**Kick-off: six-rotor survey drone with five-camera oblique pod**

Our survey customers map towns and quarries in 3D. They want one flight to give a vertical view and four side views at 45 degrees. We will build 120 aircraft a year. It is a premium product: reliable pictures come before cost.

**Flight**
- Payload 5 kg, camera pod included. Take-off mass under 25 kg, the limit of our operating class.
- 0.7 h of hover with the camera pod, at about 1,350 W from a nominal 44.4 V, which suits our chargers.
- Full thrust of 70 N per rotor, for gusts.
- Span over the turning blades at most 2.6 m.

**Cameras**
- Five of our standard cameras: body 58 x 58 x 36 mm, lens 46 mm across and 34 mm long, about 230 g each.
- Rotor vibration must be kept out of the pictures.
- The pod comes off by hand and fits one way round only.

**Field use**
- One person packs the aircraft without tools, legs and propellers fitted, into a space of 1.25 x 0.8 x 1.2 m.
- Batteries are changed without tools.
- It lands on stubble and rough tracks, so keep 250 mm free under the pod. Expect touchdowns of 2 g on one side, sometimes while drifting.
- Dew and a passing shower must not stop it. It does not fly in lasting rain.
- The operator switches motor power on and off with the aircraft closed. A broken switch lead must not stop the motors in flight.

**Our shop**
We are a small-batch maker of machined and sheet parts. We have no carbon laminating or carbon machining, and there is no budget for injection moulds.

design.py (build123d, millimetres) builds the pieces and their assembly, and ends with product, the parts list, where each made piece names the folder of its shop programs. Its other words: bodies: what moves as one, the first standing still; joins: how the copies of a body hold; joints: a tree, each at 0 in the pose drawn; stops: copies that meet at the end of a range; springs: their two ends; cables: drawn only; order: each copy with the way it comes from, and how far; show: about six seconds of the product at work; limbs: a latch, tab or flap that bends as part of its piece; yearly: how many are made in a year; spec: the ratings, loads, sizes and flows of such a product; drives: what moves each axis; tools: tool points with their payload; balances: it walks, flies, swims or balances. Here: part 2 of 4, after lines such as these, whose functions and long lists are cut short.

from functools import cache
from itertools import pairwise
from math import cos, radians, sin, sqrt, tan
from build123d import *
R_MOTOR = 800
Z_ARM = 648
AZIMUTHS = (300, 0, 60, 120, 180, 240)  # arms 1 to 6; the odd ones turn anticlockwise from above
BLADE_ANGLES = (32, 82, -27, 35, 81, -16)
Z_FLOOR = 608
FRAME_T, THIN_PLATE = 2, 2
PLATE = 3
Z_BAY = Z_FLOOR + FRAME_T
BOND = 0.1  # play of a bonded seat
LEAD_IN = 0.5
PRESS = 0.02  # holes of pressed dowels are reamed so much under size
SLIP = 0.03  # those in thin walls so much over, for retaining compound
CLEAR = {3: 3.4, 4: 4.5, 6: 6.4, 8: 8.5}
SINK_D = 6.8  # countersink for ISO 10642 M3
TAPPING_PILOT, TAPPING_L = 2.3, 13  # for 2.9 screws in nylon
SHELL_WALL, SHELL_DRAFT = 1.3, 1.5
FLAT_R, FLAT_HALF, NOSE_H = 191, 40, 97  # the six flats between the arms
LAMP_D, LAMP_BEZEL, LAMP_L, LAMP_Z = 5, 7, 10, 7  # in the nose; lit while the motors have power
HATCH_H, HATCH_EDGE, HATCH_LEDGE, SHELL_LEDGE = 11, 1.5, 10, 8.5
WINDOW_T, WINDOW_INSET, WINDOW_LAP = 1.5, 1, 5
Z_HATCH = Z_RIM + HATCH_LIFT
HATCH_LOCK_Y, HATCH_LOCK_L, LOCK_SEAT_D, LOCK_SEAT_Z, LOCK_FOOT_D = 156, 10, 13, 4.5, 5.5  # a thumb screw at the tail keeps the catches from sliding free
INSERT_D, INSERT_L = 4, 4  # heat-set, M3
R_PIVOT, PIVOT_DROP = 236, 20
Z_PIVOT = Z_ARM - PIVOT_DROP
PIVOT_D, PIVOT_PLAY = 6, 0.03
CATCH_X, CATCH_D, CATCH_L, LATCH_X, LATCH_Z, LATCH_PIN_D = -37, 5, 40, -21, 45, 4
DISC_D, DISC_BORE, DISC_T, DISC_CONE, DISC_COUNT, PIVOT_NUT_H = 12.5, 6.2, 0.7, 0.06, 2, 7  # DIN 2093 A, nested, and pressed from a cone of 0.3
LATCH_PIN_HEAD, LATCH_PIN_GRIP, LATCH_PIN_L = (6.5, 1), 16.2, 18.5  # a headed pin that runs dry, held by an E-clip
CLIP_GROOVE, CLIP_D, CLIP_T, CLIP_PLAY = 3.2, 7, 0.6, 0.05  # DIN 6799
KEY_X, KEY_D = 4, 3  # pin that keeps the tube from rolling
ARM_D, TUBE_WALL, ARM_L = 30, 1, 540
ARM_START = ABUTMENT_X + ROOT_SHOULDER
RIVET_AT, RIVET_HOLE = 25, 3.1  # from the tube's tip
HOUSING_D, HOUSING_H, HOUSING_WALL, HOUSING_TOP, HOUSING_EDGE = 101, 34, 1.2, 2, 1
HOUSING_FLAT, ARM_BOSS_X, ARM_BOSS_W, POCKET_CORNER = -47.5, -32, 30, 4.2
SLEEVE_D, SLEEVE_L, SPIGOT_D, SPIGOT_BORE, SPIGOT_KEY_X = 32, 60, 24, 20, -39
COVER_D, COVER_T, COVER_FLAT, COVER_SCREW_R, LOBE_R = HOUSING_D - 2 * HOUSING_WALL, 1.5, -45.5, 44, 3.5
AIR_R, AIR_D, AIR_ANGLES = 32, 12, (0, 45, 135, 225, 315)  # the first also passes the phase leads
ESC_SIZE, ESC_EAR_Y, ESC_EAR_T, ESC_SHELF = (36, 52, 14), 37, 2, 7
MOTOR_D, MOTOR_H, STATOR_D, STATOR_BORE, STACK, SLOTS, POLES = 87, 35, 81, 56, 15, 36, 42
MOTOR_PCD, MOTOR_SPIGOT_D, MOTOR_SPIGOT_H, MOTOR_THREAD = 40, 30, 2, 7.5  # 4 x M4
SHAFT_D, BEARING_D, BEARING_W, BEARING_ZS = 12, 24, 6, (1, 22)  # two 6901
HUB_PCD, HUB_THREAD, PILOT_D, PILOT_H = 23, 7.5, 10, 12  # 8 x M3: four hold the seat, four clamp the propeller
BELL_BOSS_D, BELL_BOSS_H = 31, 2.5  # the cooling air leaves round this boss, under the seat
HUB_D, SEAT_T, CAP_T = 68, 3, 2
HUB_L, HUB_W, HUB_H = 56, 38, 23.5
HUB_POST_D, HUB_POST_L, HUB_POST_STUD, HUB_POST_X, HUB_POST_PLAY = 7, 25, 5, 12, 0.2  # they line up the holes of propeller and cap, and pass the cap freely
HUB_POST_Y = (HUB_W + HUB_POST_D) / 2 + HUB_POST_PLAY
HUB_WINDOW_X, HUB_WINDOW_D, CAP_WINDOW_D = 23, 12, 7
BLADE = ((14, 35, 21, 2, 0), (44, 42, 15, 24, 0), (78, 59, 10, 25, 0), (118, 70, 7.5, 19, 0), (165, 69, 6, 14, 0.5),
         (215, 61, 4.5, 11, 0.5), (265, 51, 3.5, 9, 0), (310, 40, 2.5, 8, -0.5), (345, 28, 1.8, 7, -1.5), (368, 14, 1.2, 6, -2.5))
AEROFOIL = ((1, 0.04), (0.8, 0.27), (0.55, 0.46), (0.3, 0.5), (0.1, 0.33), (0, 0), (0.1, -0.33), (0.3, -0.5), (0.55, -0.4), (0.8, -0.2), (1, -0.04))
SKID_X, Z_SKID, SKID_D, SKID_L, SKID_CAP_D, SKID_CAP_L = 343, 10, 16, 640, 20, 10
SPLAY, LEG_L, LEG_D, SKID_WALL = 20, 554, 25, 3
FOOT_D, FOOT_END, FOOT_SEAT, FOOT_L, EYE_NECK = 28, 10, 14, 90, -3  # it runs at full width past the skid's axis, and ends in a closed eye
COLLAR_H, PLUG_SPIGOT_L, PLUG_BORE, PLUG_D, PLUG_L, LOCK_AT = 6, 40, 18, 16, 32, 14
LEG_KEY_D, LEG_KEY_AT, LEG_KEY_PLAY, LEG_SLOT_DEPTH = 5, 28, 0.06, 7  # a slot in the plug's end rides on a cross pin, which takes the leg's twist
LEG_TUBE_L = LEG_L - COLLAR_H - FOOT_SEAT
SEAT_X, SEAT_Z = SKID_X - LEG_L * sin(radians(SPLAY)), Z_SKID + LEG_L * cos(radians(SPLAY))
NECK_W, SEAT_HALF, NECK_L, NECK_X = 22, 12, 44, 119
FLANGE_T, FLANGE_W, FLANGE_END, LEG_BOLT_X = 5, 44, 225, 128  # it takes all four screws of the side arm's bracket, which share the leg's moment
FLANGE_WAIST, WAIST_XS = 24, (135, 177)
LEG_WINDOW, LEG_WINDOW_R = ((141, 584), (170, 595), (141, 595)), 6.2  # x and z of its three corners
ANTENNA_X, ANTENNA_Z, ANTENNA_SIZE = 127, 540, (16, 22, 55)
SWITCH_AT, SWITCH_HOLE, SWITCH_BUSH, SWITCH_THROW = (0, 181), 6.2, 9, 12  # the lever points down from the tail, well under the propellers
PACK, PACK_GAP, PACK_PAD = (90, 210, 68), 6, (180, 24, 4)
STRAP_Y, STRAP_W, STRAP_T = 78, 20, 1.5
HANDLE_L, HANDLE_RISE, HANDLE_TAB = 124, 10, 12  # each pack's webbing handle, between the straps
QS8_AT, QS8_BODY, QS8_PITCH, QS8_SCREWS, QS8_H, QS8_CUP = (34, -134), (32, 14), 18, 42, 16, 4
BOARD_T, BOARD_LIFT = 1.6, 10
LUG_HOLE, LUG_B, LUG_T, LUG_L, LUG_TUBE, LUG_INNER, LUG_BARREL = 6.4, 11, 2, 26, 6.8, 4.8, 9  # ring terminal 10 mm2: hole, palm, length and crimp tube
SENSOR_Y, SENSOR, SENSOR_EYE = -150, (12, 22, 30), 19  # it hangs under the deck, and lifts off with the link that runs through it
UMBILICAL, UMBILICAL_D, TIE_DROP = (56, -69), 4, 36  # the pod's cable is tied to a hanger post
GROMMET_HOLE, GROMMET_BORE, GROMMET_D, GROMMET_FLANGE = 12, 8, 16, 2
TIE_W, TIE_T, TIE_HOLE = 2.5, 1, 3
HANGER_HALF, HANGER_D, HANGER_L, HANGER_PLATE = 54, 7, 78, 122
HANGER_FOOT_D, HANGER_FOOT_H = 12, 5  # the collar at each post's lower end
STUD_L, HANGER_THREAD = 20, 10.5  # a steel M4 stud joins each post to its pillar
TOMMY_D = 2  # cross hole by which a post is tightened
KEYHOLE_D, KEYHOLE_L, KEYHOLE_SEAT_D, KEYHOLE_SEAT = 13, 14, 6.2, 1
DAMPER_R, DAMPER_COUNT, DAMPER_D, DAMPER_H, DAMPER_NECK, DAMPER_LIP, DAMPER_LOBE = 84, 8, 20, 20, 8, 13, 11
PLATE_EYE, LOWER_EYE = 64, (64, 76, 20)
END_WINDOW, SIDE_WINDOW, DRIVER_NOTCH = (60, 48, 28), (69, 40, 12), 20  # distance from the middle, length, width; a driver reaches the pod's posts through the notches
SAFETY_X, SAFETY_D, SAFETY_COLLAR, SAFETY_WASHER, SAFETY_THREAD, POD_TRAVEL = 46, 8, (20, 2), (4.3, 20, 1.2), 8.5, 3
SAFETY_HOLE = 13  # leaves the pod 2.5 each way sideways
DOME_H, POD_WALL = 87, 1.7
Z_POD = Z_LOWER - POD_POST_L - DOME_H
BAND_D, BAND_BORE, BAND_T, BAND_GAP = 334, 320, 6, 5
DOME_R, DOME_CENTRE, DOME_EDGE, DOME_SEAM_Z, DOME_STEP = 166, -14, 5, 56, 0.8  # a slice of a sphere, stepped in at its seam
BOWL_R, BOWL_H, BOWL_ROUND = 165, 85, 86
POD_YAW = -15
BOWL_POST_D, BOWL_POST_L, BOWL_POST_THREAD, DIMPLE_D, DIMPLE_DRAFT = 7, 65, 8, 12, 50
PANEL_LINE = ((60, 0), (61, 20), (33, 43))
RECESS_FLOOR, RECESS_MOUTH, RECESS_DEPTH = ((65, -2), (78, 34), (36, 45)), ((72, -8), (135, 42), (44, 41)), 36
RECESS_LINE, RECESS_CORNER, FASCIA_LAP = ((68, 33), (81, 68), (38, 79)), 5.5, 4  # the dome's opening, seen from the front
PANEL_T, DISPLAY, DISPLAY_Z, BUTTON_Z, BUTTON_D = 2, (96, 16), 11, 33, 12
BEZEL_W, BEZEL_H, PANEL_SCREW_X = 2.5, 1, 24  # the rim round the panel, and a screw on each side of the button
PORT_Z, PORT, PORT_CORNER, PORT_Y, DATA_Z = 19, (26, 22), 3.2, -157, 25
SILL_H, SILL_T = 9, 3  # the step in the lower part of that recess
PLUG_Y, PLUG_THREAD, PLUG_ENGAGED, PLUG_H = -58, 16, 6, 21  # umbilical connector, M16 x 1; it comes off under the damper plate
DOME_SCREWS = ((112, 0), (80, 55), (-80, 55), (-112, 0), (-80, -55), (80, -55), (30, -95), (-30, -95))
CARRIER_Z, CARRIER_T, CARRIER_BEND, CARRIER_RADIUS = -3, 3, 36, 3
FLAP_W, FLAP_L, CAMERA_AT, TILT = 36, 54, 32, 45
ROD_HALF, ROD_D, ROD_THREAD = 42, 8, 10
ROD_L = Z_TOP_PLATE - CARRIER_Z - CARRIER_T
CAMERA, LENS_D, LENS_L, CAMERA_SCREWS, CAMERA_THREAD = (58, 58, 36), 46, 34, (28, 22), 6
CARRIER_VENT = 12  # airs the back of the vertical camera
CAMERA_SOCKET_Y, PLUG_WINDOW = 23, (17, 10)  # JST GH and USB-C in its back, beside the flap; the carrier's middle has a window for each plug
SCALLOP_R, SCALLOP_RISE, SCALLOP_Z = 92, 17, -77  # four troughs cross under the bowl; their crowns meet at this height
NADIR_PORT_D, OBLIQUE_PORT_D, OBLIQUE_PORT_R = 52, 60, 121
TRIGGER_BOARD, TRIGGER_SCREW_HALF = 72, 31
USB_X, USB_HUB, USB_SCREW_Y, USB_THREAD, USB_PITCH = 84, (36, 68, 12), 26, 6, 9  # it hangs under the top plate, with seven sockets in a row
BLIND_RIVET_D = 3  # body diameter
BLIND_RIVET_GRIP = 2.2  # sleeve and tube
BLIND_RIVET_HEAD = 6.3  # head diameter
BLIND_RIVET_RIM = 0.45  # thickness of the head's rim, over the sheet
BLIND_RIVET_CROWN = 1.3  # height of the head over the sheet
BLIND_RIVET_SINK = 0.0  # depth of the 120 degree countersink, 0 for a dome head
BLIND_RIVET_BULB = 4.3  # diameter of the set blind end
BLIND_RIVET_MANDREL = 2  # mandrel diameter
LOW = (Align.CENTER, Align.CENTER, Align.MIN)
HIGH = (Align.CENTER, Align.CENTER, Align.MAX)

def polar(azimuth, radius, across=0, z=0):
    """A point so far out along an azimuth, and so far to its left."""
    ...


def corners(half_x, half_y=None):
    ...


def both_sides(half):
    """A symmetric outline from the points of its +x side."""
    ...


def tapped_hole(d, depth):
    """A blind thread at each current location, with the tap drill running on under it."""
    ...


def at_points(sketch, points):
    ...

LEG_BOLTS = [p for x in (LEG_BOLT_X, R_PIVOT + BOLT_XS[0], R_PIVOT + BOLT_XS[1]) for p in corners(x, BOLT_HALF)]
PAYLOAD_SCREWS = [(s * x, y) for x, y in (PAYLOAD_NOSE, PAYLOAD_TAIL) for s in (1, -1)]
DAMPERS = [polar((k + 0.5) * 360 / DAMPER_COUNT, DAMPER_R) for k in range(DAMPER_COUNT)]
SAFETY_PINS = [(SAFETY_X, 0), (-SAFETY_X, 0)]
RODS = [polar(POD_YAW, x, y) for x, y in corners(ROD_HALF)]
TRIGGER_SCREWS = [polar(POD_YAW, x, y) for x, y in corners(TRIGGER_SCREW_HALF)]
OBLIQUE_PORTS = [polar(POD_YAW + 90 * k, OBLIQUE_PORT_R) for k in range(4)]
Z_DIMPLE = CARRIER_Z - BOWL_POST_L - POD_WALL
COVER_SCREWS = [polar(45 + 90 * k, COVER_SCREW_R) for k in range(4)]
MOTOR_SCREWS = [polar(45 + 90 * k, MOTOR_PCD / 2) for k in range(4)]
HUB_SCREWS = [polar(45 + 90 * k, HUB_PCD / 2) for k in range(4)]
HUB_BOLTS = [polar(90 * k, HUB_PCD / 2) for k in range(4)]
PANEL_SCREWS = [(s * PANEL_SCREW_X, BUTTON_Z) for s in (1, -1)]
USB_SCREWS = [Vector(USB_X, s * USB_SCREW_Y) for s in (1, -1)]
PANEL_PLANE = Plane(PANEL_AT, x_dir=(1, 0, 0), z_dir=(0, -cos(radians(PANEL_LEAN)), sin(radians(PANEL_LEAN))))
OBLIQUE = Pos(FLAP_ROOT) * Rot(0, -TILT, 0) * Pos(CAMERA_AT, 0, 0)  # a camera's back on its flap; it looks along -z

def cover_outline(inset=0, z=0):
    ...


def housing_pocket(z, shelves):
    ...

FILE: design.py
def make_motor_housing():
    top, bottom = HOUSING_H / 2, -HOUSING_H / 2
    with BuildPart() as housing:
        Cylinder(HOUSING_D / 2, HOUSING_H, rotation=(0, 0, 180))
        chamfer(housing.edges().group_by(Axis.Z)[-1], HOUSING_EDGE)
        split(bisect_by=Plane.YZ.offset(HOUSING_FLAT))
        extrude(cover_outline(z=bottom), COVER_T, mode=Mode.SUBTRACT)
        extrude(housing_pocket(bottom, False), ESC_SHELF - bottom, mode=Mode.SUBTRACT)
        extrude(housing_pocket(bottom, True), HOUSING_H - HOUSING_TOP, mode=Mode.SUBTRACT)
        with Locations(Plane.YZ.offset(HOUSING_FLAT)):
            Cylinder(SPIGOT_D / 2, ARM_BOSS_X - HOUSING_FLAT, align=LOW, mode=Mode.SUBTRACT)
            Cone(SPIGOT_D / 2 + LEAD_IN, SPIGOT_D / 2, LEAD_IN, align=LOW, mode=Mode.SUBTRACT)
        with BuildSketch(Plane.XY.offset(top)):
            Circle((MOTOR_SPIGOT_D + 0.1) / 2)
            with Locations(*MOTOR_SCREWS):
                Circle(CLEAR[4] / 2)
            with Locations(*[polar(a, AIR_R) for a in AIR_ANGLES]):
                Circle(AIR_D / 2)
            with Locations((SPIGOT_KEY_X, 0)):
                Circle((KEY_D - PRESS) / 2)
        extrude(amount=-8, mode=Mode.SUBTRACT)
        with Locations(*[Location((p.X, p.Y, bottom + COVER_T), (180, 0, 0)) for p in COVER_SCREWS], *[Location((0, s * ESC_EAR_Y, ESC_SHELF), (180, 0, 0)) for s in (1, -1)]):
            tapped_hole(3, 7)
    return housing.part


def make_lamp_cover():
    """Smoked polycarbonate under the controller's navigation lamp; its slots let the cooling air in."""
    with BuildPart() as cover:
        extrude(cover_outline(0.2), COVER_T)
        with Locations(*COVER_SCREWS):
            Hole(CLEAR[3] / 2)
        with BuildSketch():
            with GridLocations(54, 0, 2, 1):
                SlotOverall(36, 5, rotation=90)
        extrude(amount=COVER_T, mode=Mode.SUBTRACT)
    return cover.part


def make_hub_seat():
    with BuildPart() as seat:
        with BuildSketch():
            Circle(HUB_D / 2)
            Circle(PILOT_D / 2, mode=Mode.SUBTRACT)  # H7 on the motor's pilot
            with Locations((HUB_WINDOW_X, 0), (-HUB_WINDOW_X, 0)):
                Circle(HUB_WINDOW_D / 2, mode=Mode.SUBTRACT)
            with Locations(*corners(HUB_POST_X, HUB_POST_Y)):
                Circle(3 / 2, mode=Mode.SUBTRACT)  # M3
            with Locations(*HUB_BOLTS):
                Circle(CLEAR[3] / 2, mode=Mode.SUBTRACT)
        extrude(amount=SEAT_T)
        with Locations(*[p + Vector(0, 0, SEAT_T) for p in HUB_SCREWS]):
            CounterSinkHole(CLEAR[3] / 2, SINK_D / 2, counter_sink_angle=90)
    return seat.part


def make_hub_cap():
    with BuildPart() as cap:
        with BuildSketch():
            Circle(HUB_D / 2)
            with Locations((0, 0), (HUB_WINDOW_X, 0), (-HUB_WINDOW_X, 0)):
                Circle(HUB_WINDOW_D / 2, mode=Mode.SUBTRACT)
            with Locations((0, HUB_POST_Y), (0, -HUB_POST_Y)):
                Circle(CAP_WINDOW_D / 2, mode=Mode.SUBTRACT)
            with Locations(*corners(HUB_POST_X, HUB_POST_Y)):
                Circle(HUB_POST_D / 2 + HUB_POST_PLAY, mode=Mode.SUBTRACT)
            with Locations(*HUB_BOLTS):
                Circle(CLEAR[3] / 2, mode=Mode.SUBTRACT)
        extrude(amount=CAP_T)
    return cap.part


# ================================================================ legs
LEG_AXIS = Plane((0, 0, 0), x_dir=(cos(radians(SPLAY)), 0, sin(radians(SPLAY))), z_dir=(-sin(radians(SPLAY)), 0, cos(radians(SPLAY))))


def leg_flange(z):
    with BuildSketch(Plane.XY.offset(z)) as flange:
        with Locations(((NECK_X + FLANGE_END) / 2 - SEAT_X, 0)):
            RectangleRounded(FLANGE_END - NECK_X, FLANGE_W, 5)
        with Locations(*[(sum(WAIST_XS) / 2 - SEAT_X, s * (FLANGE_WAIST + FLANGE_W) / 2) for s in (1, -1)]):
            RectangleRounded(WAIST_XS[1] - WAIST_XS[0], FLANGE_W, 8, mode=Mode.SUBTRACT)
        with Locations(*[(x - SEAT_X, y) for x, y in LEG_BOLTS if x > 0]):
            Circle(CLEAR[4] / 2, mode=Mode.SUBTRACT)
    return flange.sketch


def leg_window():
    with BuildSketch(Plane.XZ) as window:
        Polygon(*[(x - SEAT_X, z - SEAT_Z) for x, z in LEG_WINDOW], align=None)
        offset(amount=LEG_WINDOW_R)
    return window.sketch


def make_leg_bracket():
    """The origin is the middle of the seat that the leg's collar meets."""
    def on_leg(across, along):
        point = LEG_AXIS.from_local_coords((across, 0, along))
        return point.X, point.Z

    inner, outer, top, step = NECK_X - SEAT_X, FLANGE_END - SEAT_X, Z_FLOOR - SEAT_Z, ANTENNA_Z - SEAT_Z
    nook = (ANTENNA_X + ANTENNA_SIZE[0] / 2 + 3.5 - SEAT_X, step)
    with BuildPart() as bracket:
        with BuildSketch(Plane.XZ) as side:
            Polygon((inner, top - FLANGE_T), (inner, step), nook, on_leg(-SEAT_HALF, 0), on_leg(SEAT_HALF, 0), on_leg(SEAT_HALF, NECK_L), (outer, top - FLANGE_T), align=None)
            fillet(at_points(side, [nook]), 3.2)
            fillet(at_points(side, [on_leg(SEAT_HALF, NECK_L)]), 12)
            with Locations(on_leg(0, LOCK_AT)):
                Circle(CLEAR[4] / 2, mode=Mode.SUBTRACT)
            with Locations(on_leg(0, LEG_KEY_AT)):
                Circle((LEG_KEY_D + SLIP) / 2, mode=Mode.SUBTRACT)
        extrude(amount=NECK_W / 2, both=True)
        extrude(leg_window(), NECK_W / 2, both=True, mode=Mode.SUBTRACT)
        extrude(leg_flange(top), -FLANGE_T)
        with Locations((ANTENNA_X - SEAT_X, 0, top)):
            Cylinder(CLEAR[8] / 2, top - step, align=HIGH, mode=Mode.SUBTRACT)
        with Locations(LEG_AXIS):
            Cylinder(PLUG_D / 2, PLUG_L + 2, align=LOW, mode=Mode.SUBTRACT)  # H7
            Cone(PLUG_D / 2 + LEAD_IN, PLUG_D / 2, LEAD_IN, align=LOW, mode=Mode.SUBTRACT)
    return bracket.part


def make_leg_plug():
    with BuildPart() as plug:
        Cylinder(FOOT_D / 2, COLLAR_H, align=HIGH)
        Cylinder((PLUG_D - PIVOT_PLAY) / 2, PLUG_L, align=LOW)
        Cylinder((LEG_D - 2 * TUBE_WALL - BOND) / 2, COLLAR_H + PLUG_SPIGOT_L, align=HIGH)
        chamfer(plug.edges().group_by(Axis.Z)[0] + plug.edges().group_by(Axis.Z)[-1], 1)
        with Locations((0, 0, -COLLAR_H - 4)):
            Cylinder(PLUG_BORE / 2, PLUG_SPIGOT_L, align=HIGH, mode=Mode.SUBTRACT)
        with Locations(Location((0, 0, LOCK_AT), (90, 0, 0))):
            Hole(4 / 2)  # M4 for the thumb screw
        with Locations((0, 0, PLUG_L)):
            Box(LEG_KEY_D + LEG_KEY_PLAY, PLUG_D, LEG_SLOT_DEPTH, align=HIGH, mode=Mode.SUBTRACT)
    return plug.part


def make_leg_tube():
    with BuildPart() as tube:
        with BuildSketch():
            Circle(LEG_D / 2)
            Circle(LEG_D / 2 - TUBE_WALL, mode=Mode.SUBTRACT)
        extrude(amount=LEG_TUBE_L)
    return tube.part


def foot_side():
    """The foot seen along the skid: the eye, and flanks that run out into the sleeve."""
    with BuildSketch(Plane.XZ) as side:
        Circle(FOOT_END)
        with Locations((0, EYE_NECK)):
            Rectangle(FOOT_D + 1, 1, align=(Align.CENTER, Align.MIN))
        make_hull()
        with Locations((0, EYE_NECK)):
            Rectangle(FOOT_D + 1, FOOT_L - EYE_NECK, align=(Align.CENTER, Align.MIN))
    return side.sketch


def make_foot():
    with BuildPart() as foot:
        with Locations((0, 0, -FOOT_END - 1)):
            Cylinder(FOOT_D / 2, FOOT_END + FOOT_L + 1, align=LOW)
        extrude(foot_side(), FOOT_D, both=True, mode=Mode.INTERSECT)
        with Locations((0, 0, FOOT_SEAT)):
            Cylinder((LEG_D + BOND) / 2, FOOT_L, align=LOW, mode=Mode.SUBTRACT)
        chamfer(foot.edges().group_by(Axis.Z)[-1].sort_by(SortBy.RADIUS)[0], LEAD_IN)
        Cylinder((SKID_D + BOND) / 2, 2 * FOOT_D, rotation=(90, 0, 0), mode=Mode.SUBTRACT)
    return foot.part


def make_skid():
    with BuildPart() as skid:
        with BuildSketch(Plane.XZ):
            Circle(SKID_D / 2)
            Circle(SKID_D / 2 - SKID_WALL, mode=Mode.SUBTRACT)
        extrude(amount=SKID_L / 2, both=True)
    return skid.part


# ================================================================ pod mount
def make_hanger_post():
    with BuildPart() as post:
        Cylinder(HANGER_D / 2, HANGER_L, align=HIGH)
        with Locations((0, 0, -HANGER_L)):
            Cylinder(HANGER_FOOT_D / 2, HANGER_FOOT_H, align=LOW)
        with Locations(Pos(0, 0, 0), Location((0, 0, -HANGER_L), (180, 0, 0))):
            tapped_hole(4, HANGER_THREAD)
        with Locations(Location((0, 0, -HANGER_L / 2), (0, 90, 0))):  # half way, where it doesn't bend
            Hole(TOMMY_D / 2)
    return post.part


def make_hanger_plate():
    with BuildPart() as plate:
        with BuildSketch():
            RectangleRounded(HANGER_PLATE, HANGER_PLATE, 7)
            with Locations(*corners(HANGER_HALF)):
                Circle(CLEAR[4] / 2, mode=Mode.SUBTRACT)
            Circle(14, mode=Mode.SUBTRACT)
            with PolarLocations(38, 4):
                RectangleRounded(24, 36, 8, mode=Mode.SUBTRACT)
            with Locations(*PAYLOAD_SCREWS):
                SlotCenterPoint((0, KEYHOLE_L / 2), (0, 0), CLEAR[3], mode=Mode.SUBTRACT)
                with Locations((0, KEYHOLE_L)):
                    Circle(KEYHOLE_D / 2, mode=Mode.SUBTRACT)
        extrude(amount=FRAME_T)
        with Locations(*[(x, y, FRAME_T) for x, y in PAYLOAD_SCREWS]):
            Cylinder(KEYHOLE_SEAT_D / 2, KEYHOLE_SEAT, align=HIGH, mode=Mode.SUBTRACT)
    return plate.part


def damper_plate_outline():
    with BuildSketch() as outline:
        with Locations(Rot(0, 0, 180 / DAMPER_COUNT)):
            Circle(DAMPER_R - 2)
        with PolarLocations(DAMPER_R, DAMPER_COUNT, 180 / DAMPER_COUNT):
            Circle(DAMPER_LOBE)
        fillet([v for v in outline.vertices() if abs(Vector(v).length - DAMPER_R + 2) < 0.01], 6)
        with Locations(*DAMPERS):
            Circle(DAMPER_NECK / 2, mode=Mode.SUBTRACT)
        for (radius, length, width), start in ((SIDE_WINDOW, 0), (END_WINDOW, 90)):
            with PolarLocations(radius, 2, start):
                SlotOverall(length, width, rotation=90, mode=Mode.SUBTRACT)
    return outline.sketch


def make_upper_damper_plate():
    with BuildPart() as plate:
        with BuildSketch() as plan:
            add(damper_plate_outline())
            with Locations(*corners(HANGER_HALF)):
                Circle(DRIVER_NOTCH / 2, mode=Mode.SUBTRACT)
            fillet([v for v in plan.vertices() if any(abs((Vector(v) - Vector(p)).length - DRIVER_NOTCH / 2) < 0.01 for p in corners(HANGER_HALF))
                    and abs(Vector(v).length - DAMPER_R + 2) < 0.01], 1.5)
            Circle(PLATE_EYE / 2, mode=Mode.SUBTRACT)
        extrude(amount=THIN_PLATE)
        with Locations(*PAYLOAD_SCREWS):
            Hole(CLEAR[3] / 2)
        with Locations(*SAFETY_PINS):
            Hole(CLEAR[4] / 2)
    return plate.part


def make_lower_damper_plate():
    with BuildPart() as plate:
        with BuildSketch():
            add(damper_plate_outline())
            RectangleRounded(*LOWER_EYE, mode=Mode.SUBTRACT)
        extrude(amount=THIN_PLATE)
        with Locations(*corners(HANGER_HALF)):
            Hole(CLEAR[4] / 2)
        with Locations(*SAFETY_PINS):
            Hole(SAFETY_HOLE / 2)
    return plate.part


SAFETY_L = DAMPER_H + THIN_PLATE + POD_TRAVEL


def make_safety_pin():
    """Its collar, its shank and the washer on its end stop the pod's travel on the dampers."""
    with BuildPart() as pin:
        Cylinder(SAFETY_D / 2, SAFETY_L, align=HIGH)
        with Locations((0, 0, POD_TRAVEL - DAMPER_H)):
            Cylinder(SAFETY_COLLAR[0] / 2, SAFETY_COLLAR[1], align=LOW)
        chamfer(pin.edges().group_by(Axis.Z)[0] + pin.edges().group_by(Axis.Z)[-1], 0.3)
        with Locations(Pos(0, 0, 0), Location((0, 0, -SAFETY_L), (180, 0, 0))):
            tapped_hole(4, SAFETY_THREAD)
    return pin.part


# ================================================================ pod
def dome_body(wall=0, below=0):
    """The dome as one solid, or with a wall the room inside it; it may run on below its rim."""
    def on_sphere(radius, z):
        return sqrt(radius ** 2 - (z - DOME_CENTRE) ** 2), z

    lower, upper = DOME_R - wall, DOME_R - DOME_STEP - wall
    rim, seam, top = BAND_GAP / 2 - below, DOME_SEAM_Z - wall / 2, DOME_H - wall
    with BuildPart() as body:
        with BuildSketch(Plane.YZ) as section:
            with BuildLine():
                Polyline(on_sphere(upper, top), (0, top), (0, rim), on_sphere(lower, rim))
                RadiusArc(on_sphere(lower, rim), on_sphere(lower, seam), -lower)
                Line(on_sphere(lower, seam), on_sphere(upper, seam))
                RadiusArc(on_sphere(upper, seam), on_sphere(upper, top), -upper)
            make_face()
            fillet(at_points(section, [on_sphere(upper, top)]), DOME_EDGE - wall)
        revolve(axis=Axis.Z)
    return body.part


def panel_recess(wall=0):
    with BuildPart() as recess:
        for line, depth in ((RECESS_FLOOR, -PANEL_T - wall), (RECESS_MOUTH, RECESS_DEPTH)):
            with BuildSketch(PANEL_PLANE.offset(depth)):
                Polygon(*both_sides(line), align=None)
                offset(amount=0.3 + 1.5 * wall, kind=Kind.INTERSECTION)
        loft(ruled=True)
    return recess.part


def port_recess(wall=0):
    with BuildPart() as recess:
        with BuildSketch(Plane.XZ.offset(-PORT_Y - wall)):
            with Locations((0, PORT_Z)):
                RectangleRounded(PORT[0] + 2 * wall, PORT[1] + 2 * wall, PORT_CORNER + wall)
        extrude(amount=20)
    return recess.part


def panel_opening():
    with BuildSketch(Plane.XZ) as opening:
        Polygon(*both_sides(RECESS_LINE), align=None)
        fillet(opening.sketch_local.vertices(), RECESS_CORNER)
    return opening.sketch


def panel_outline(outset=0):
    with BuildSketch() as outline:
        Polygon(*both_sides(PANEL_LINE), align=None)
        fillet(outline.vertices(), 3)
        if outset:
            offset(amount=outset)
    return outline.sketch


def make_pod_dome():
    with BuildPart() as dome:
        add(dome_body())
        add([dome_body(POD_WALL, below=1), port_recess()], mode=Mode.SUBTRACT)
        extrude(panel_opening(), DOME_R, dir=(0, -1, 0), mode=Mode.SUBTRACT)
        with BuildSketch(Plane.XY.offset(DOME_H)):
            with Locations(*corners(HANGER_HALF), *RODS, *DOME_SCREWS):
                Circle(CLEAR[4] / 2)
            with Locations((0, PLUG_Y)):
                Circle(PLUG_THREAD / 2 + 0.25)
        extrude(amount=-2 * POD_WALL, mode=Mode.SUBTRACT)
    return dome.part


def make_pod_fascia():
    """The recesses of panel and data socket, on a flange that is glued behind the dome's openings; a piece of its own"""
    skin = POD_WALL + BOND
    with BuildPart() as fascia:
        with BuildSketch(Plane.XZ):
            Polygon(*both_sides([(PORT[0] / 2, PORT_Z - PORT[1] / 2), *RECESS_LINE]), align=None)
            offset(amount=FASCIA_LAP)
        extrude(amount=DOME_R)
        add(dome_body(skin), mode=Mode.INTERSECT)
        with BuildPart(mode=Mode.PRIVATE) as room:
            add(dome_body(skin + POD_WALL))
            add([panel_recess(POD_WALL), port_recess(POD_WALL)], mode=Mode.SUBTRACT)
        add([room.part, panel_recess(), port_recess()], mode=Mode.SUBTRACT)
        with BuildSketch(PANEL_PLANE.offset(-PANEL_T)):  # bezel
            add(panel_outline(BEZEL_W))
            add(panel_outline(2 * BOND), mode=Mode.SUBTRACT)
        extrude(amount=PANEL_T + BEZEL_H)
        with BuildSketch(PANEL_PLANE):
            with Locations(*PANEL_SCREWS):
                Circle(CLEAR[3] / 2)
            with Locations((0, DISPLAY_Z)):
                Rectangle(*DISPLAY)
            with Locations((0, BUTTON_Z)):
                Circle(BUTTON_D / 2 + 0.2)
        extrude(amount=-3 * PANEL_T, mode=Mode.SUBTRACT)
        with Locations((0, PORT_Y, PORT_Z - PORT[1] / 2)):
            Box(PORT[0], SILL_T, SILL_H, align=(Align.CENTER, Align.MAX, Align.MIN))
        with BuildSketch(Plane.XZ.offset(-PORT_Y)):  # USB-C
            with Locations((0, DATA_Z)):
                SlotOverall(9.6, 3.8)
        extrude(amount=-2 * POD_WALL, mode=Mode.SUBTRACT)
    return fascia.part


def bowl_body(wall=0, above=0):
    """The bowl as one solid, or with a wall the room inside it; it may run on above its rim."""
    flat, radius, rim = BOWL_R - BOWL_ROUND, BOWL_ROUND - wall, -BAND_GAP / 2
    edge = flat + sqrt(radius ** 2 - (BOWL_ROUND - BOWL_H - rim) ** 2)
    with BuildPart() as body:
        with BuildSketch(Plane.XZ.rotated((0, 0, POD_YAW + 145))):
            with BuildLine():
                side = RadiusArc((flat, wall - BOWL_H), (edge, rim), -radius)
                lip = [side @ 1 + (side % 1) * above] if above else []
                Polyline(side @ 1, *lip, (0, (lip or [side @ 1])[0].Y), (0, wall - BOWL_H), side @ 0)
            make_face()
        revolve(axis=Axis.Z)
        for quarter in range(4):  # a trough rises outward under each oblique camera
            with Locations(Rot(0, 0, POD_YAW + 90 * quarter) * Pos(0, 0, SCALLOP_Z) * Rot(0, 90 - SCALLOP_RISE, 0) * Pos(SCALLOP_R, 0, -40)):
                Cylinder(SCALLOP_R + wall, BAND_D, align=LOW, mode=Mode.SUBTRACT)
        with Locations(*[p + Vector(0, 0, Z_DIMPLE + wall) for p in RODS]):  # seats of its screws
            top = DIMPLE_D / 2 + wall * tan(radians(45 - DIMPLE_DRAFT / 2))
            Cone(top + 30 * tan(radians(DIMPLE_DRAFT)), top, 30, align=HIGH, mode=Mode.SUBTRACT)
    return body.part


def make_pod_bowl():
    with BuildPart() as bowl:
        add(bowl_body())
        add(bowl_body(POD_WALL, above=1), mode=Mode.SUBTRACT)
        with BuildSketch():
            Circle(NADIR_PORT_D / 2)
            with Locations(*OBLIQUE_PORTS):
                Circle(OBLIQUE_PORT_D / 2)
            with Locations(*RODS):
                Circle(CLEAR[4] / 2)
        extrude(amount=-BOWL_H, mode=Mode.SUBTRACT)
    return bowl.part


def make_pod_band():
    """A rubber bumper that fills the gap between dome and bowl; the lens ports stay open and cool the cameras."""
    with BuildPart() as band:
        with BuildSketch():
            Circle(BAND_D / 2)
            Circle(BAND_BORE / 2, mode=Mode.SUBTRACT)
        extrude(amount=BAND_T)
    return band.part


def make_control_panel():
    with BuildPart() as panel:
        with BuildSketch():
            add(panel_outline())
            with Locations(*PANEL_SCREWS):
                Circle(CLEAR[3] / 2, mode=Mode.SUBTRACT)
            with Locations((0, DISPLAY_Z)):
                Rectangle(*DISPLAY, mode=Mode.SUBTRACT)
            with Locations((0, BUTTON_Z)):
                Circle(BUTTON_D / 2 + 0.2, mode=Mode.SUBTRACT)
        extrude(amount=PANEL_T)
    return panel.part

def make_top_plate():
    with BuildPart() as plate:
        with BuildSketch() as plan:
            Polygon(*both_sides([(DOME_SCREWS[6][0] + 5, DOME_SCREWS[6][1] - 7), (DOME_SCREWS[1][0] + 6, PLUG_Y - 8), (DOME_SCREWS[0][0] + 11, 0), (DOME_SCREWS[1][0] + 4, 16 - PLUG_Y)]), align=None)
            fillet(plan.vertices(), 12)
            with Locations(*corners(HANGER_HALF), *RODS, *DOME_SCREWS):
                Circle(CLEAR[4] / 2, mode=Mode.SUBTRACT)
            with Locations((0, PLUG_Y)):
                Circle(PLUG_THREAD / 2 + 0.25, mode=Mode.SUBTRACT)
            Circle(32, mode=Mode.SUBTRACT)
            with Locations((USB_X, 0), (-USB_X, 0)):
                RectangleRounded(32, 38, 12, mode=Mode.SUBTRACT)
        extrude(amount=PLATE)
        with Locations(*[p + Vector(0, 0, PLATE) for p in TRIGGER_SCREWS + USB_SCREWS]):
            CounterSinkHole(CLEAR[3] / 2, SINK_D / 2, counter_sink_angle=90)
    return plate.part


def make_carrier_rod():
    with BuildPart() as rod:
        Cylinder(ROD_D / 2, ROD_L, align=LOW)
        chamfer(rod.edges().filter_by(GeomType.CIRCLE), 0.3)
        with Locations(Pos(0, 0, ROD_L), Rot(180, 0, 0)):
            tapped_hole(4, ROD_THREAD)
    return rod.part


def carrier_middle():
    """The flat middle of the carrier with its four ears, up to the start of the bends."""
    with BuildSketch() as middle:
        Rectangle(2 * CARRIER_BEND, FLAP_W)
        Rectangle(FLAP_W, 2 * CARRIER_BEND)
        Rectangle(2 * CARRIER_BEND - 8, 2 * CARRIER_BEND - 8)
        for turn in (45, 135):
            SlotCenterToCenter(2 * sqrt(2) * ROD_HALF, 14, rotation=turn)
        with Locations(*corners(ROD_HALF)):
            Circle(CLEAR[4] / 2, mode=Mode.SUBTRACT)
        with GridLocations(*CAMERA_SCREWS, 2, 2):
            Circle(CLEAR[3] / 2, mode=Mode.SUBTRACT)
        with GridLocations(0, 2 * CAMERA_SOCKET_Y, 1, 2):
            RectangleRounded(*PLUG_WINDOW, 2, mode=Mode.SUBTRACT)
        Circle(CARRIER_VENT / 2, mode=Mode.SUBTRACT)
    return middle.sketch


def make_camera_carrier():
    with BuildPart() as flap:
        with BuildSketch(Plane.YZ.offset(CARRIER_BEND)):
            with Locations((0, CARRIER_Z + CARRIER_T / 2)):
                Rectangle(FLAP_W, CARRIER_T)
        revolve(axis=Axis((CARRIER_BEND, 0, CARRIER_Z + CARRIER_T + CARRIER_RADIUS), (0, -1, 0)), revolution_arc=TILT)
        with BuildSketch(Plane(OBLIQUE)) as blade:
            with Locations((FLAP_L / 2 - CAMERA_AT, 0)):
                Rectangle(FLAP_L, FLAP_W)
            fillet(blade.vertices().group_by(Axis.X)[-1], 4)
            with GridLocations(*CAMERA_SCREWS, 2, 2):
                Circle(CLEAR[3] / 2, mode=Mode.SUBTRACT)
        extrude(amount=CARRIER_T)
    with BuildPart() as carrier:
        extrude(Pos(0, 0, CARRIER_Z) * carrier_middle(), CARRIER_T)
        with PolarLocations(0, 4):
            add(flap.part)
    return carrier.part


def make_trigger_board():
    with BuildPart() as board:
        with BuildSketch():
            Rectangle(TRIGGER_BOARD, TRIGGER_BOARD)
            with Locations(*corners(TRIGGER_SCREW_HALF)):
                Circle(1.6, mode=Mode.SUBTRACT)
        extrude(amount=BOARD_T)
    return board.part


# ================================================================ bought units
def blade_section(radius, chord, thickness, angle, height):
    with BuildSketch(Plane.YZ.offset(radius)) as section:
        with BuildLine():
            points = [Vector((0.45 - u) * chord, v * thickness).rotate(Axis.Z, angle) + Vector(0, HUB_H / 2 + height) for u, v in AEROFOIL]
            Spline(*points)
            Line(points[-1], points[0])
        make_face()
    return section.sketch


@cache
def make_propeller_ccw():
    with BuildPart() as blade:
        loft([blade_section(*row) for row in BLADE])
    with BuildPart() as propeller:
        with BuildSketch():
            RectangleRounded(HUB_L, HUB_W, 12)
            Circle(PILOT_D / 2, mode=Mode.SUBTRACT)
        extrude(amount=HUB_H)
        with PolarLocations(0, 2):
            add(blade.part)
        with Locations(*HUB_BOLTS):
            Cylinder(CLEAR[3] / 2, HUB_H, align=LOW, mode=Mode.SUBTRACT)
    return propeller.part


def make_propeller_cw():
    with BuildPart() as propeller:
        add(mirror(make_propeller_ccw(), Plane.XZ, mode=Mode.PRIVATE))
    return propeller.part


def make_motor_base():
    with BuildPart() as base:
        Cylinder(STATOR_D / 2, 2.5, align=LOW)
        with Locations((0, 0, -MOTOR_SPIGOT_H)):
            Cylinder(MOTOR_SPIGOT_D / 2, MOTOR_SPIGOT_H + BEARING_ZS[1] + BEARING_W, align=LOW)
        with BuildSketch(Plane.XY.offset((MOTOR_H - STACK) / 2)):  # spider inside the stator
            Circle(STATOR_BORE / 2)
            Circle(STATOR_BORE / 2 - 2, mode=Mode.SUBTRACT)
            with PolarLocations(STATOR_BORE / 3, 4):
                Rectangle(STATOR_BORE / 3 - 2, 3)
        extrude(amount=STACK)
        with Locations(*MOTOR_SCREWS):
            Cylinder(4, MOTOR_THREAD + 1, align=LOW)
            Cylinder(4 / 2, MOTOR_THREAD, align=LOW, mode=Mode.SUBTRACT)
        with Locations(*[polar(a, AIR_R) for a in AIR_ANGLES]):
            Cylinder(AIR_D / 2, 2.5, align=LOW, mode=Mode.SUBTRACT)
        Hole(BEARING_D / 2 - 2)
        with Locations((0, 0, BEARING_ZS[0] + BEARING_W - 10), (0, 0, BEARING_ZS[1])):
            Cylinder(BEARING_D / 2, 10, align=LOW, mode=Mode.SUBTRACT)
    return base.part


def make_motor_stator():
    with BuildPart() as stator:
        with Locations((0, 0, MOTOR_H / 2)):
            Cylinder(STATOR_D / 2, STACK)
            with BuildSketch(Plane.XY.offset(MOTOR_H / 2)):  # the coils stand out above and below the teeth
                Circle(STATOR_D / 2 - 1.5)
                Circle(STATOR_BORE / 2 + 2, mode=Mode.SUBTRACT)
        extrude(amount=STACK / 2 + 3, both=True)
        with BuildSketch():
            Circle(STATOR_BORE / 2)
            with PolarLocations(STATOR_D / 2 - 4, SLOTS, 180 / SLOTS):
                Rectangle(10, 1.2)
        extrude(amount=MOTOR_H, mode=Mode.SUBTRACT)
    return stator.part


def make_motor_bearing():
    with BuildPart() as bearing:
        Cylinder(BEARING_D / 2, BEARING_W, align=LOW)
        Hole(SHAFT_D / 2)
        with BuildSketch(Plane.XY, Plane.XY.offset(BEARING_W)):  # shields
            Circle(BEARING_D / 2 - 1.8)
            Circle(SHAFT_D / 2 + 1.8, mode=Mode.SUBTRACT)
        extrude(amount=0.4, both=True, mode=Mode.SUBTRACT)
    return bearing.part


def make_motor_bell():
    upper = BEARING_ZS[1] + BEARING_W
    with BuildPart() as bell:
        with Locations((0, 0, MOTOR_H)):
            Cylinder(MOTOR_D / 2, MOTOR_H - 1.5, align=HIGH)
        chamfer(bell.edges().group_by(Axis.Z)[-1], 1)
        Cylinder(MOTOR_D / 2 - 1.2, MOTOR_H - 3, align=LOW, mode=Mode.SUBTRACT)
        with Locations((0, 0, MOTOR_H / 2)), PolarLocations(MOTOR_D / 2 - 1.8, POLES):
            Box(1.6, 4.8, STACK)  # magnets
        with PolarLocations(HUB_WINDOW_X, 6):
            Hole(HUB_WINDOW_D / 2 + 1)
        with Locations((0, 0, MOTOR_H)):
            Cylinder(HUB_PCD / 2 + 3.5, MOTOR_H - upper - 1, align=HIGH)
            Cylinder(SHAFT_D / 2 + 1.5, MOTOR_H - upper - 0.02, align=HIGH)
            Cylinder((SHAFT_D - 0.04) / 2, MOTOR_H, align=HIGH)
            Cylinder(BELL_BOSS_D / 2, BELL_BOSS_H, align=LOW)
            Cylinder((PILOT_D - PIVOT_PLAY) / 2, BELL_BOSS_H + PILOT_H, align=LOW)
        with Locations((0, 0, BEARING_ZS[0] - 0.02)):  # end collar
            Cylinder(SHAFT_D / 2 + 1.5, 2, align=HIGH)
        chamfer(bell.edges().group_by(Axis.Z)[-1], LEAD_IN)
        with Locations(*[p + Vector(0, 0, MOTOR_H + BELL_BOSS_H) for p in HUB_SCREWS + HUB_BOLTS]):
            Cylinder(3 / 2, HUB_THREAD, align=HIGH, mode=Mode.SUBTRACT)
    return bell.part


def make_speed_controller():
    with BuildPart() as esc:
        with BuildSketch(Plane.XY.offset(ESC_SHELF)):
            RectangleRounded(*ESC_SIZE[:2], 3)
        extrude(amount=-ESC_SIZE[2])
        with BuildSketch(Plane.XY.offset(ESC_SHELF)):
            SlotCenterToCenter(2 * ESC_EAR_Y, 8, rotation=90)
            with Locations((0, ESC_EAR_Y), (0, -ESC_EAR_Y)):
                Circle(CLEAR[3] / 2, mode=Mode.SUBTRACT)
        extrude(amount=-ESC_EAR_T)
        with Locations((0, 0, ESC_SHELF - ESC_SIZE[2])):  # navigation lamp
            Cone(6, 9, 4, align=HIGH)
    return esc.part


def make_case(length, width, height, radius=3):
    with BuildPart() as case:
        with BuildSketch():
            RectangleRounded(length, width, radius)
        extrude(amount=height)
        chamfer(case.edges().group_by(Axis.Z)[-1], radius / 3)
    return case.part


def make_battery():
    with BuildPart() as pack:
        Box(*PACK, align=LOW)
        fillet(pack.edges(), 4)
    return pack.part


def make_battery_handle():
    """Its ends are bonded to the pack, under its sleeve."""
    half = HANDLE_L / 2
    line = [(half, 0), (half - HANDLE_TAB, 0), (half - HANDLE_TAB - 2 * HANDLE_RISE, HANDLE_RISE)]
    with BuildPart() as handle:
        with BuildSketch(Plane.YZ):
            Polygon(*both_sides(line), *both_sides([(y, z + STRAP_T) for y, z in line])[::-1], align=None)
        extrude(amount=STRAP_W / 2, both=True)
    return handle.part


def make_battery_strap():
    width, height = 2 * PACK[0] + PACK_GAP, FRAME_T + PACK_PAD[2] + PACK[2]
    with BuildPart() as strap:
        with BuildSketch(Plane.XZ) as loop:
            Rectangle(width, height, align=(Align.CENTER, Align.MIN))
            fillet(loop.vertices().group_by(Axis.Y)[-1], 4)
            inside = loop.sketch
            offset(amount=STRAP_T)
            add(inside.rotate(Axis.X, -90), mode=Mode.SUBTRACT)
        extrude(amount=STRAP_W / 2, both=True)
    return strap.part


def keyed_outline(width, height, z=0):
    """The section of a power connector: two corners are cut, so that it goes in one way only."""
    with BuildSketch(Plane.XY.offset(z)) as outline:
        Rectangle(width, height)
        chamfer(outline.vertices().group_by(Axis.X)[0], height / 3.5)
    return outline.sketch


def make_socket(width, height, length):
    """Its mouth is at z = 0 and looks along +z."""
    with BuildPart() as socket:
        Box(width, height, length, align=HIGH)
        extrude(keyed_outline(width - 2, height - 2), -8, mode=Mode.SUBTRACT)
    return socket.part


def make_plug(width, height, length):
    with BuildPart() as plug:
        extrude(keyed_outline(width, height), length)
        extrude(keyed_outline(width - 2 + 2 * PRESS, height - 2 + 2 * PRESS), -7.5)
    return plug.part


def make_battery_socket():
    with BuildPart() as socket:
        add(make_socket(*QS8_BODY, QS8_H).moved(Pos(0, 0, QS8_H)))
        with BuildSketch():
            SlotCenterToCenter(QS8_SCREWS, 9)
            with GridLocations(QS8_SCREWS, 0, 2, 1):
                Circle(3 / 2, mode=Mode.SUBTRACT)
        extrude(amount=7)
        with GridLocations(QS8_PITCH, 0, 2, 1):  # solder cups
            Cylinder(4.5, QS8_CUP, align=HIGH)
    return socket.part


def make_main_lug():
    end = LUG_L - LUG_B / 2
    with BuildPart() as lug:
        with BuildSketch():
            Circle(LUG_B / 2)
            with Locations((LUG_B / 4, 0)):
                Rectangle(LUG_B / 2 + 0.2, LUG_B)
            Circle(LUG_HOLE / 2, mode=Mode.SUBTRACT)
        extrude(amount=LUG_T)
        with BuildSketch(Plane.YZ.offset(LUG_B / 2)):  # the flat palm opens into the tube
            with Locations((0, LUG_T / 2)):
                RectangleRounded(LUG_B, LUG_T, 0.2 * LUG_T)
        with BuildSketch(Plane.YZ.offset(end - LUG_BARREL)):
            with Locations((0, LUG_TUBE / 2)):
                RectangleRounded(LUG_TUBE, LUG_TUBE, LUG_TUBE / 2 - 0.02)  # as good as round
        loft()
        with BuildSketch(Plane.YZ.offset(end - LUG_BARREL)):
            with Locations((0, LUG_TUBE / 2)):
                Circle(LUG_TUBE / 2)
        extrude(amount=LUG_BARREL)
        with BuildSketch(Plane.YZ.offset(end)):
            with Locations((0, LUG_TUBE / 2)):
                Circle(LUG_INNER / 2)
        extrude(amount=-LUG_BARREL, mode=Mode.SUBTRACT)
        with Locations((end - LUG_BARREL + 1.3, 0, LUG_TUBE)):
            Cylinder(0.8, LUG_TUBE, mode=Mode.SUBTRACT)  # to see that the wire is home
    return lug.part


def make_current_sensor():
    with BuildPart() as sensor:
        Box(*SENSOR, align=LOW)
        with Locations(Location((0, 0, SENSOR_EYE), (0, 90, 0))):
            Hole(5)
    return sensor.part


def make_status_lamp():
    """Its bezel lies on z = 0."""
    with BuildPart() as lamp:
        Cylinder(LAMP_BEZEL / 2, 1, align=LOW)
        fillet(lamp.edges().group_by(Axis.Z)[-1], 0.6)
        Cylinder(LAMP_D / 2, LAMP_L, align=HIGH)
    return lamp.part


def make_usb_hub():
    with BuildPart() as hub:
        add(make_case(*USB_HUB))
        with GridLocations(0, 2 * USB_SCREW_Y, 1, 2):
            Cylinder(3 / 2, USB_THREAD, align=LOW, mode=Mode.SUBTRACT)
    return hub.part


ANTENNA_STEM = Z_BAY - ANTENNA_Z + 7


def make_blade_antenna():
    with BuildPart() as antenna:
        Box(*ANTENNA_SIZE, align=HIGH)
        fillet(antenna.edges().filter_by(Axis.Z), 1.5)
        Cylinder(8 / 2, ANTENNA_STEM, align=LOW)
    return antenna.part


def make_arming_switch():
    """Its case lies behind the panel, whose outer face is z = 0; its three leads are potted in."""
    with BuildPart() as switch:
        with Locations((0, 0, -FRAME_T)):
            Box(13, 8, 15, align=HIGH)
            Cylinder(3, SWITCH_BUSH, align=LOW)
        with Locations((0, 0, SWITCH_BUSH - FRAME_T)):
            Cylinder(2.25, 4.5, align=HIGH, mode=Mode.SUBTRACT)
    return switch.part


def make_switch_lever():
    with BuildPart() as lever:
        Sphere(2.2)
        Cone(1, 1.5, 11, align=LOW)
        with Locations((0, 0, 11)):
            Sphere(1.55)
    return lever.part


def make_display():
    """Its glass looks along +z through the fascia and the panel."""
    with BuildPart() as display:
        Box(DISPLAY[0] + 8, DISPLAY[1] + 6, 6, align=HIGH)
        chamfer(display.edges().group_by(Axis.Z)[0], 3)
        Box(DISPLAY[0] - 0.6, DISPLAY[1] - 0.6, POD_WALL + PANEL_T, align=LOW)
    return display.part


def make_grommet():
    """Its panel lies on z = 0."""
    with BuildPart() as grommet:
        with Locations((0, 0, -GROMMET_FLANGE / 2), (0, 0, FRAME_T + GROMMET_FLANGE / 2)):
            Cylinder(GROMMET_D / 2, GROMMET_FLANGE)
        fillet(grommet.edges(), 0.4 * GROMMET_FLANGE)
        Cylinder(GROMMET_HOLE / 2, FRAME_T, align=LOW)
        Hole(GROMMET_BORE / 2)
    return grommet.part


def make_cable_tie():
    """Drawn round a hanger post and the pod's cable; its axis is y."""
    r = (HANGER_D + UMBILICAL_D) / 2
    with BuildPart() as tie:
        with Locations((-r - 0.5, 0, -r - 1.8)):
            Box(5, 4.7, 3.6)
        fillet(tie.edges().filter_by(Axis.Z), 1)
        with BuildSketch(Plane.XZ):
            Circle(r + TIE_T)
            Rectangle(r + TIE_T, r + TIE_T, align=Align.MAX)
            Circle(r, mode=Mode.SUBTRACT)
            Rectangle(r, r, align=Align.MAX, mode=Mode.SUBTRACT)
        extrude(amount=TIE_W / 2, both=True)
    return tie.part


def make_wire_tie(width, wire_d):
    """Drawn through the deck or an eye, whose underside is z = 0, and round the wires under it; its axis is x."""
    with BuildPart() as tie:
        with BuildSketch(Plane.YZ) as loop:
            with Locations((0, -wire_d)):
                Rectangle(width, wire_d + FRAME_T, align=(Align.CENTER, Align.MIN))
            fillet(loop.vertices().group_by(Axis.Y)[0], wire_d / 2)
            inside = loop.sketch_local
            offset(amount=TIE_T)
            add(inside, mode=Mode.SUBTRACT)
        extrude(amount=TIE_W / 2, both=True)
        with Locations((0, 0, -wire_d)):
            Box(4.7, 5, 3.6, align=HIGH)
    return tie.part


def make_skid_cap():
    with BuildPart() as cap:
        Cylinder(SKID_CAP_D / 2, SKID_CAP_L, align=LOW)
        fillet(cap.edges().group_by(Axis.Z)[-1], SKID_CAP_D / 2 - 1.5)
        Cylinder(SKID_D / 2 - SKID_WALL + 0.2, 14, align=HIGH)
        chamfer(cap.edges().group_by(Axis.Z)[0], 1)
        Cylinder(2.5, 14, align=HIGH, mode=Mode.SUBTRACT)
    return cap.part


def make_damper():
    """A hollow silicone ball; its lips snap through the plates."""
    neck, lip, t = DAMPER_NECK / 2, DAMPER_LIP / 2, THIN_PLATE
    with BuildPart() as damper:
        with BuildSketch(Plane.XZ):
            with BuildLine():
                Polyline((lip, 0), (neck, 0), (neck, -t), (lip - 1, -t), (lip - 2, -t - 2), (2, -t - 2), (2, 2.5), (lip - 1.5, 2.5))
                ThreePointArc((lip - 1.5, 2.5), (DAMPER_D / 2 - 2, DAMPER_H / 2), (lip - 1.5, DAMPER_H - 2.5))
                Polyline([(r, DAMPER_H - z) for r, z in ((lip - 1.5, 2.5), (2, 2.5), (2, -t - 2), (lip - 2, -t - 2), (lip - 1, -t), (neck, -t), (neck, 0), (lip, 0))])
                ThreePointArc((lip, DAMPER_H), (DAMPER_D / 2, DAMPER_H / 2), (lip, 0))
            make_face()
        revolve(axis=Axis.Z)
    return damper.part


def make_camera():
    """Its back lies on z = 0, and it looks along -z."""
    with BuildPart() as camera:
        Box(*CAMERA, align=HIGH)
        fillet(camera.edges().filter_by(Axis.Z), 6)
        Cylinder(LENS_D / 2, CAMERA[2] + LENS_L, align=HIGH)
        with Locations((0, 0, -CAMERA[2] - LENS_L)):
            Cylinder(LENS_D / 2 - 4, 6, align=LOW, mode=Mode.SUBTRACT)
        with GridLocations(*CAMERA_SCREWS, 2, 2):
            Cylinder(3 / 2, CAMERA_THREAD, align=HIGH, mode=Mode.SUBTRACT)
        with BuildSketch():
            with Locations((0, CAMERA_SOCKET_Y)):  # JST GH, four poles
                Rectangle(6.5, 3.4)
            with Locations((0, -CAMERA_SOCKET_Y)):  # USB-C
                SlotOverall(8.4, 2.6)
        extrude(amount=-6.5, mode=Mode.SUBTRACT)
    return camera.part


def make_lens():
    with BuildPart() as lens:
        with Locations((0, 0, 6 - CAMERA[2] - LENS_L)):
            Cylinder(LENS_D / 2 - 4, 5, align=HIGH)
        with Locations((0, 0, 61 - CAMERA[2] - LENS_L)):
            Sphere(60, mode=Mode.INTERSECT)
    return lens.part


def make_pod_socket():
    with BuildPart() as socket:
        Cylinder(PLUG_THREAD / 2 + 3, 2, align=LOW)
        with Locations((0, 0, -10)):
            Cylinder(PLUG_THREAD / 2, 12 + PLUG_ENGAGED, align=LOW)
    return socket.part


def make_pod_plug():
    with BuildPart() as plug:
        Cylinder(12, 10, align=LOW)  # coupling ring
        Cylinder(10, PLUG_H, align=LOW)
        fillet(plug.edges().group_by(Axis.Z)[-1], 1)
        with Locations(Location((0, 0, 15), (0, 90, 0))):
            Cylinder(4.5, 22, align=LOW)
        Cylinder(PLUG_THREAD / 2, PLUG_ENGAGED, align=LOW, mode=Mode.SUBTRACT)
    return plug.part


def make_button():
    with BuildPart() as button:
        Cylinder(BUTTON_D / 2 + 1.5, 1.5, align=LOW)
        Cylinder(BUTTON_D / 2 - 1.5, 2.5, align=LOW)
        Cylinder(BUTTON_D / 2, 14, align=HIGH)
    return button.part


def make_data_socket():
    with BuildPart() as socket:
        Box(16, 8, 10, align=HIGH)
        with BuildSketch():
            SlotOverall(9, 3.2)
        extrude(amount=POD_WALL)
        with BuildSketch(Plane.XY.offset(POD_WALL)):
            SlotOverall(8.4, 2.6)
        extrude(amount=-6.5, mode=Mode.SUBTRACT)
    return socket.part


# ================================================================ standard parts
BUTTON_HEADS = {3: (5.7, 1.65, 2), 4: (7.6, 2.2, 2.5), 6: (10.5, 3.3, 4)}  # ISO 7380: diameter, height, key


def hex_socket(across_flats, z, depth):
    with BuildSketch(Plane.XY.offset(z)) as socket:
        RegularPolygon(across_flats / 2, 6, major_radius=False)
    return Solid.extrude(socket.face(), (0, 0, -depth))


def make_button_screw(d, length):
    head, height, key = BUTTON_HEADS[d]
    with BuildPart() as screw:
        with BuildSketch(Plane.XZ):
            with BuildLine():
                Polyline((0.4 * d, height), (0, height), (0, -length), (0.38 * d, -length), (d / 2, 0.12 * d - length), (d / 2, 0), (head / 2, 0), (head / 2, 0.15 * height))
                RadiusArc((head / 2, 0.15 * height), (0.4 * d, height), -0.55 * head)
            make_face()
        revolve(axis=Axis.Z)
        add(hex_socket(key, height, 0.6 * height), mode=Mode.SUBTRACT)
    return screw.part


def make_cap_screw(d, length):
    with BuildPart() as screw:
        Cylinder(0.75 * d + 0.5, d, align=LOW)
        Cylinder(d / 2, length, align=HIGH)
        add(hex_socket(0.75 * d, d, 0.55 * d), mode=Mode.SUBTRACT)
    return screw.part


def make_countersunk_screw(length):
    with BuildPart() as screw:
        Cone(3 / 2, 3.36, 1.86, align=HIGH)
        Cylinder(3 / 2, length, align=HIGH)
        add(hex_socket(2, 0, 1.3), mode=Mode.SUBTRACT)
    return screw.part


def make_tapping_screw():
    with BuildPart() as screw:
        Cylinder(2.75, 2.4, align=LOW)
        fillet(screw.edges().group_by(Axis.Z)[-1], 1)
        Cylinder(1.45, TAPPING_L - 2.3, align=HIGH)
        with Locations((0, 0, 2.3 - TAPPING_L)):
            Cone(0.3, 1.45, 2.3, align=HIGH)
    return screw.part


def make_thumb_screw(d, length):
    with BuildPart() as screw:  # DIN 464
        with Locations((0, 0, 2 * d + 1.5)):
            Cylinder(2 * d, d - 0.5, align=HIGH)
        chamfer(screw.edges().filter_by(GeomType.CIRCLE), 0.4)
        Cylinder(d, 2 * d, align=LOW)
        Cylinder(d / 2, length, align=HIGH)
    return screw.part


def make_low_thumb_screw(d, length):
    with BuildPart() as screw:  # DIN 653
        Cylinder(2 * d, d - 0.5, align=LOW)
        chamfer(screw.edges().filter_by(GeomType.CIRCLE), 0.4)
        Cylinder(d / 2, length, align=HIGH)
    return screw.part


def make_stud():
    with BuildPart() as stud:  # ISO 4026 M4
        Cylinder(4 / 2, STUD_L, align=HIGH)
        chamfer(stud.edges().group_by(Axis.Z)[0], 0.45)
        add(hex_socket(2, 0, 2.5), mode=Mode.SUBTRACT)
    return stud.part


def make_nut(d, across_flats, height):
    with BuildPart() as nut:
        with BuildSketch():
            RegularPolygon(across_flats / 2, 6, major_radius=False)
            Circle(d / 2, mode=Mode.SUBTRACT)
        extrude(amount=height)
    return nut.part


def make_lock_nut(d, across_flats, height):
    with BuildPart() as nut:  # ISO 10511
        add(make_nut(d, across_flats, height - 1.8))
        Cylinder(0.47 * across_flats, height, align=LOW)
        fillet(nut.edges().group_by(Axis.Z)[-1], 0.5)
        Hole(d / 2)
    return nut.part


def make_ring(bore, outside, length):
    """A threaded spacer or a washer."""
    with BuildPart() as ring:
        Cylinder(outside / 2, length, align=LOW)
        Hole(bore / 2)
    return ring.part


def make_insert():
    """Heat-set; its knurl, which melts into the wall, is left off"""
    with BuildPart() as insert:
        Cylinder(INSERT_D / 2, INSERT_L, align=HIGH)
        Hole(3 / 2)
    return insert.part


def make_standoff(d, outside, length, stud, depth):
    """Its stud points down; two flats take a spanner."""
    with BuildPart() as post:
        Cylinder(outside / 2, length, align=LOW)
        Cylinder(d / 2, stud, align=HIGH)
        with Locations((0, 0, length)):
            Cylinder(d / 2, depth, align=HIGH, mode=Mode.SUBTRACT)
        with Locations((outside - 0.5, 0, length / 2), (0.5 - outside, 0, length / 2)):
            Box(outside, outside, 6, mode=Mode.SUBTRACT)
    return post.part


def make_dowel(d, length):
    with BuildPart() as dowel:
        Cylinder(d / 2, length, align=LOW)
        chamfer(dowel.edges().filter_by(GeomType.CIRCLE), d / 10)
    return dowel.part


def make_latch_pin():
    """Its head lies under z = 0."""
    with BuildPart() as pin:
        Cylinder(LATCH_PIN_HEAD[0] / 2, LATCH_PIN_HEAD[1], align=HIGH)
        Cylinder(LATCH_PIN_D / 2, LATCH_PIN_L, align=LOW)  # g6
        chamfer(pin.edges().group_by(Axis.Z)[-1], LEAD_IN)
        with BuildSketch(Plane.XY.offset(LATCH_PIN_GRIP)):
            Circle(LATCH_PIN_D)
            Circle(CLIP_GROOVE / 2, mode=Mode.SUBTRACT)
        extrude(amount=CLIP_T + CLIP_PLAY, mode=Mode.SUBTRACT)
    return pin.part


def make_e_clip():
    """It is open toward +x."""
    with BuildPart() as clip:
        with BuildSketch():
            Circle(CLIP_D / 2)
            Circle(CLIP_GROOVE / 2, mode=Mode.SUBTRACT)
            Rectangle(CLIP_D, 0.85 * CLIP_GROOVE, align=(Align.MIN, Align.CENTER), mode=Mode.SUBTRACT)
        extrude(amount=CLIP_T)
    return clip.part


def make_disc_spring():
    with BuildPart() as disc:
        with BuildSketch(Plane.XZ):
            Polygon((DISC_D / 2, 0), (DISC_D / 2, DISC_T), (DISC_BORE / 2, DISC_T + DISC_CONE), (DISC_BORE / 2, DISC_CONE), align=None)
        revolve(axis=Axis.Z)
    return disc.part


def make_blind_rivet_body():
    bore, back = BLIND_RIVET_MANDREL / 2, -BLIND_RIVET_GRIP
    with BuildPart() as body:
        with BuildSketch(Plane.XZ):
            with BuildLine():
                Polyline((BLIND_RIVET_HEAD / 2, BLIND_RIVET_RIM), (BLIND_RIVET_HEAD / 2, 0), (BLIND_RIVET_D / 2, -BLIND_RIVET_SINK), (BLIND_RIVET_D / 2, back))
                Spline((BLIND_RIVET_D / 2, back), (BLIND_RIVET_BULB / 2, back - 0.4 * BLIND_RIVET_D), (0.54 * BLIND_RIVET_D, back - BLIND_RIVET_D), tangents=((1, 0), (-0.2, -1)))  # swollen by the mandrel
                Polyline((0.54 * BLIND_RIVET_D, back - BLIND_RIVET_D), (bore, back - BLIND_RIVET_D), (bore, BLIND_RIVET_CROWN))
                ThreePointArc((bore, BLIND_RIVET_CROWN), (0.32 * BLIND_RIVET_HEAD, BLIND_RIVET_RIM + 0.72 * (BLIND_RIVET_CROWN - BLIND_RIVET_RIM)), (BLIND_RIVET_HEAD / 2, BLIND_RIVET_RIM))
            make_face()
        revolve(axis=Axis.Z)
    return body.part


def make_blind_rivet_mandrel():
    top, tail = 0.3 * BLIND_RIVET_CROWN, -BLIND_RIVET_GRIP - BLIND_RIVET_D
    with BuildPart() as mandrel:
        with Locations((0, 0, (top + tail) / 2)):
            Cylinder(BLIND_RIVET_MANDREL / 2, top - tail)  # broken off inside the head
        with Locations((0, 0, tail - 0.2 * BLIND_RIVET_D)):
            Cylinder(0.46 * BLIND_RIVET_D, 0.4 * BLIND_RIVET_D)
        fillet(mandrel.edges().group_by(Axis.Z)[0], 0.25 * BLIND_RIVET_D)
    return mandrel.part


# ================================================================ places
FLIP, ALONG_Y = Rot(180, 0, 0), Rot(-90, 0, 0)
HINGES = [Rot(0, 0, a) * Pos(R_PIVOT, 0, Z_PIVOT) for a in AZIMUTHS]
TIPS = [Rot(0, 0, a) * Pos(R_MOTOR, 0, Z_ARM) for a in AZIMUTHS]
RIVETS = [hinge * Pos(ARM_START + ARM_L - RIVET_AT, 0, PIVOT_DROP - SLEEVE_D / 2) * FLIP for hinge in HINGES]
MOTORS = [tip * Pos(0, 0, HOUSING_H / 2) for tip in TIPS]
BELLS = [motor * Rot(0, 0, blade - a) for motor, blade, a in zip(MOTORS, BLADE_ANGLES, AZIMUTHS)]
HUBS = [bell * Pos(0, 0, MOTOR_H + BELL_BOSS_H + SEAT_T) for bell in BELLS]
SIDES = [Rot(0, 0, 0), Rot(0, 0, 180)]
LEGS = [side * Pos(SKID_X, 0, Z_SKID) * Location(LEG_AXIS) for side in SIDES]
POD = Pos(0, 0, Z_POD)
HEAD = POD * Rot(0, 0, POD_YAW)
PANEL = POD * Location(PANEL_PLANE)
PANEL_BACK = -PANEL_T - POD_WALL
DATA_PORT = POD * Pos(0, PORT_Y + POD_WALL, DATA_Z) * Rot(90, 0, 0)
SWITCH = Pos(*SWITCH_AT, Z_FLOOR) * FLIP
LEVER = SWITCH * Pos(0, 0, SWITCH_BUSH - FRAME_T - 2.1) * Rot(0, -SWITCH_THROW, 0)
POWER_LAMP = Pos(0, LAMP_Z * tan(radians(SHELL_DRAFT)) - FLAT_R - BOND, Z_BAY + LAMP_Z) * Rot(90, 0, 0)
HATCH_LOCK = Pos(0, HATCH_LOCK_Y, Z_HATCH + LOCK_SEAT_Z)
Z_WINDOW = Z_HATCH + HATCH_H - WINDOW_T
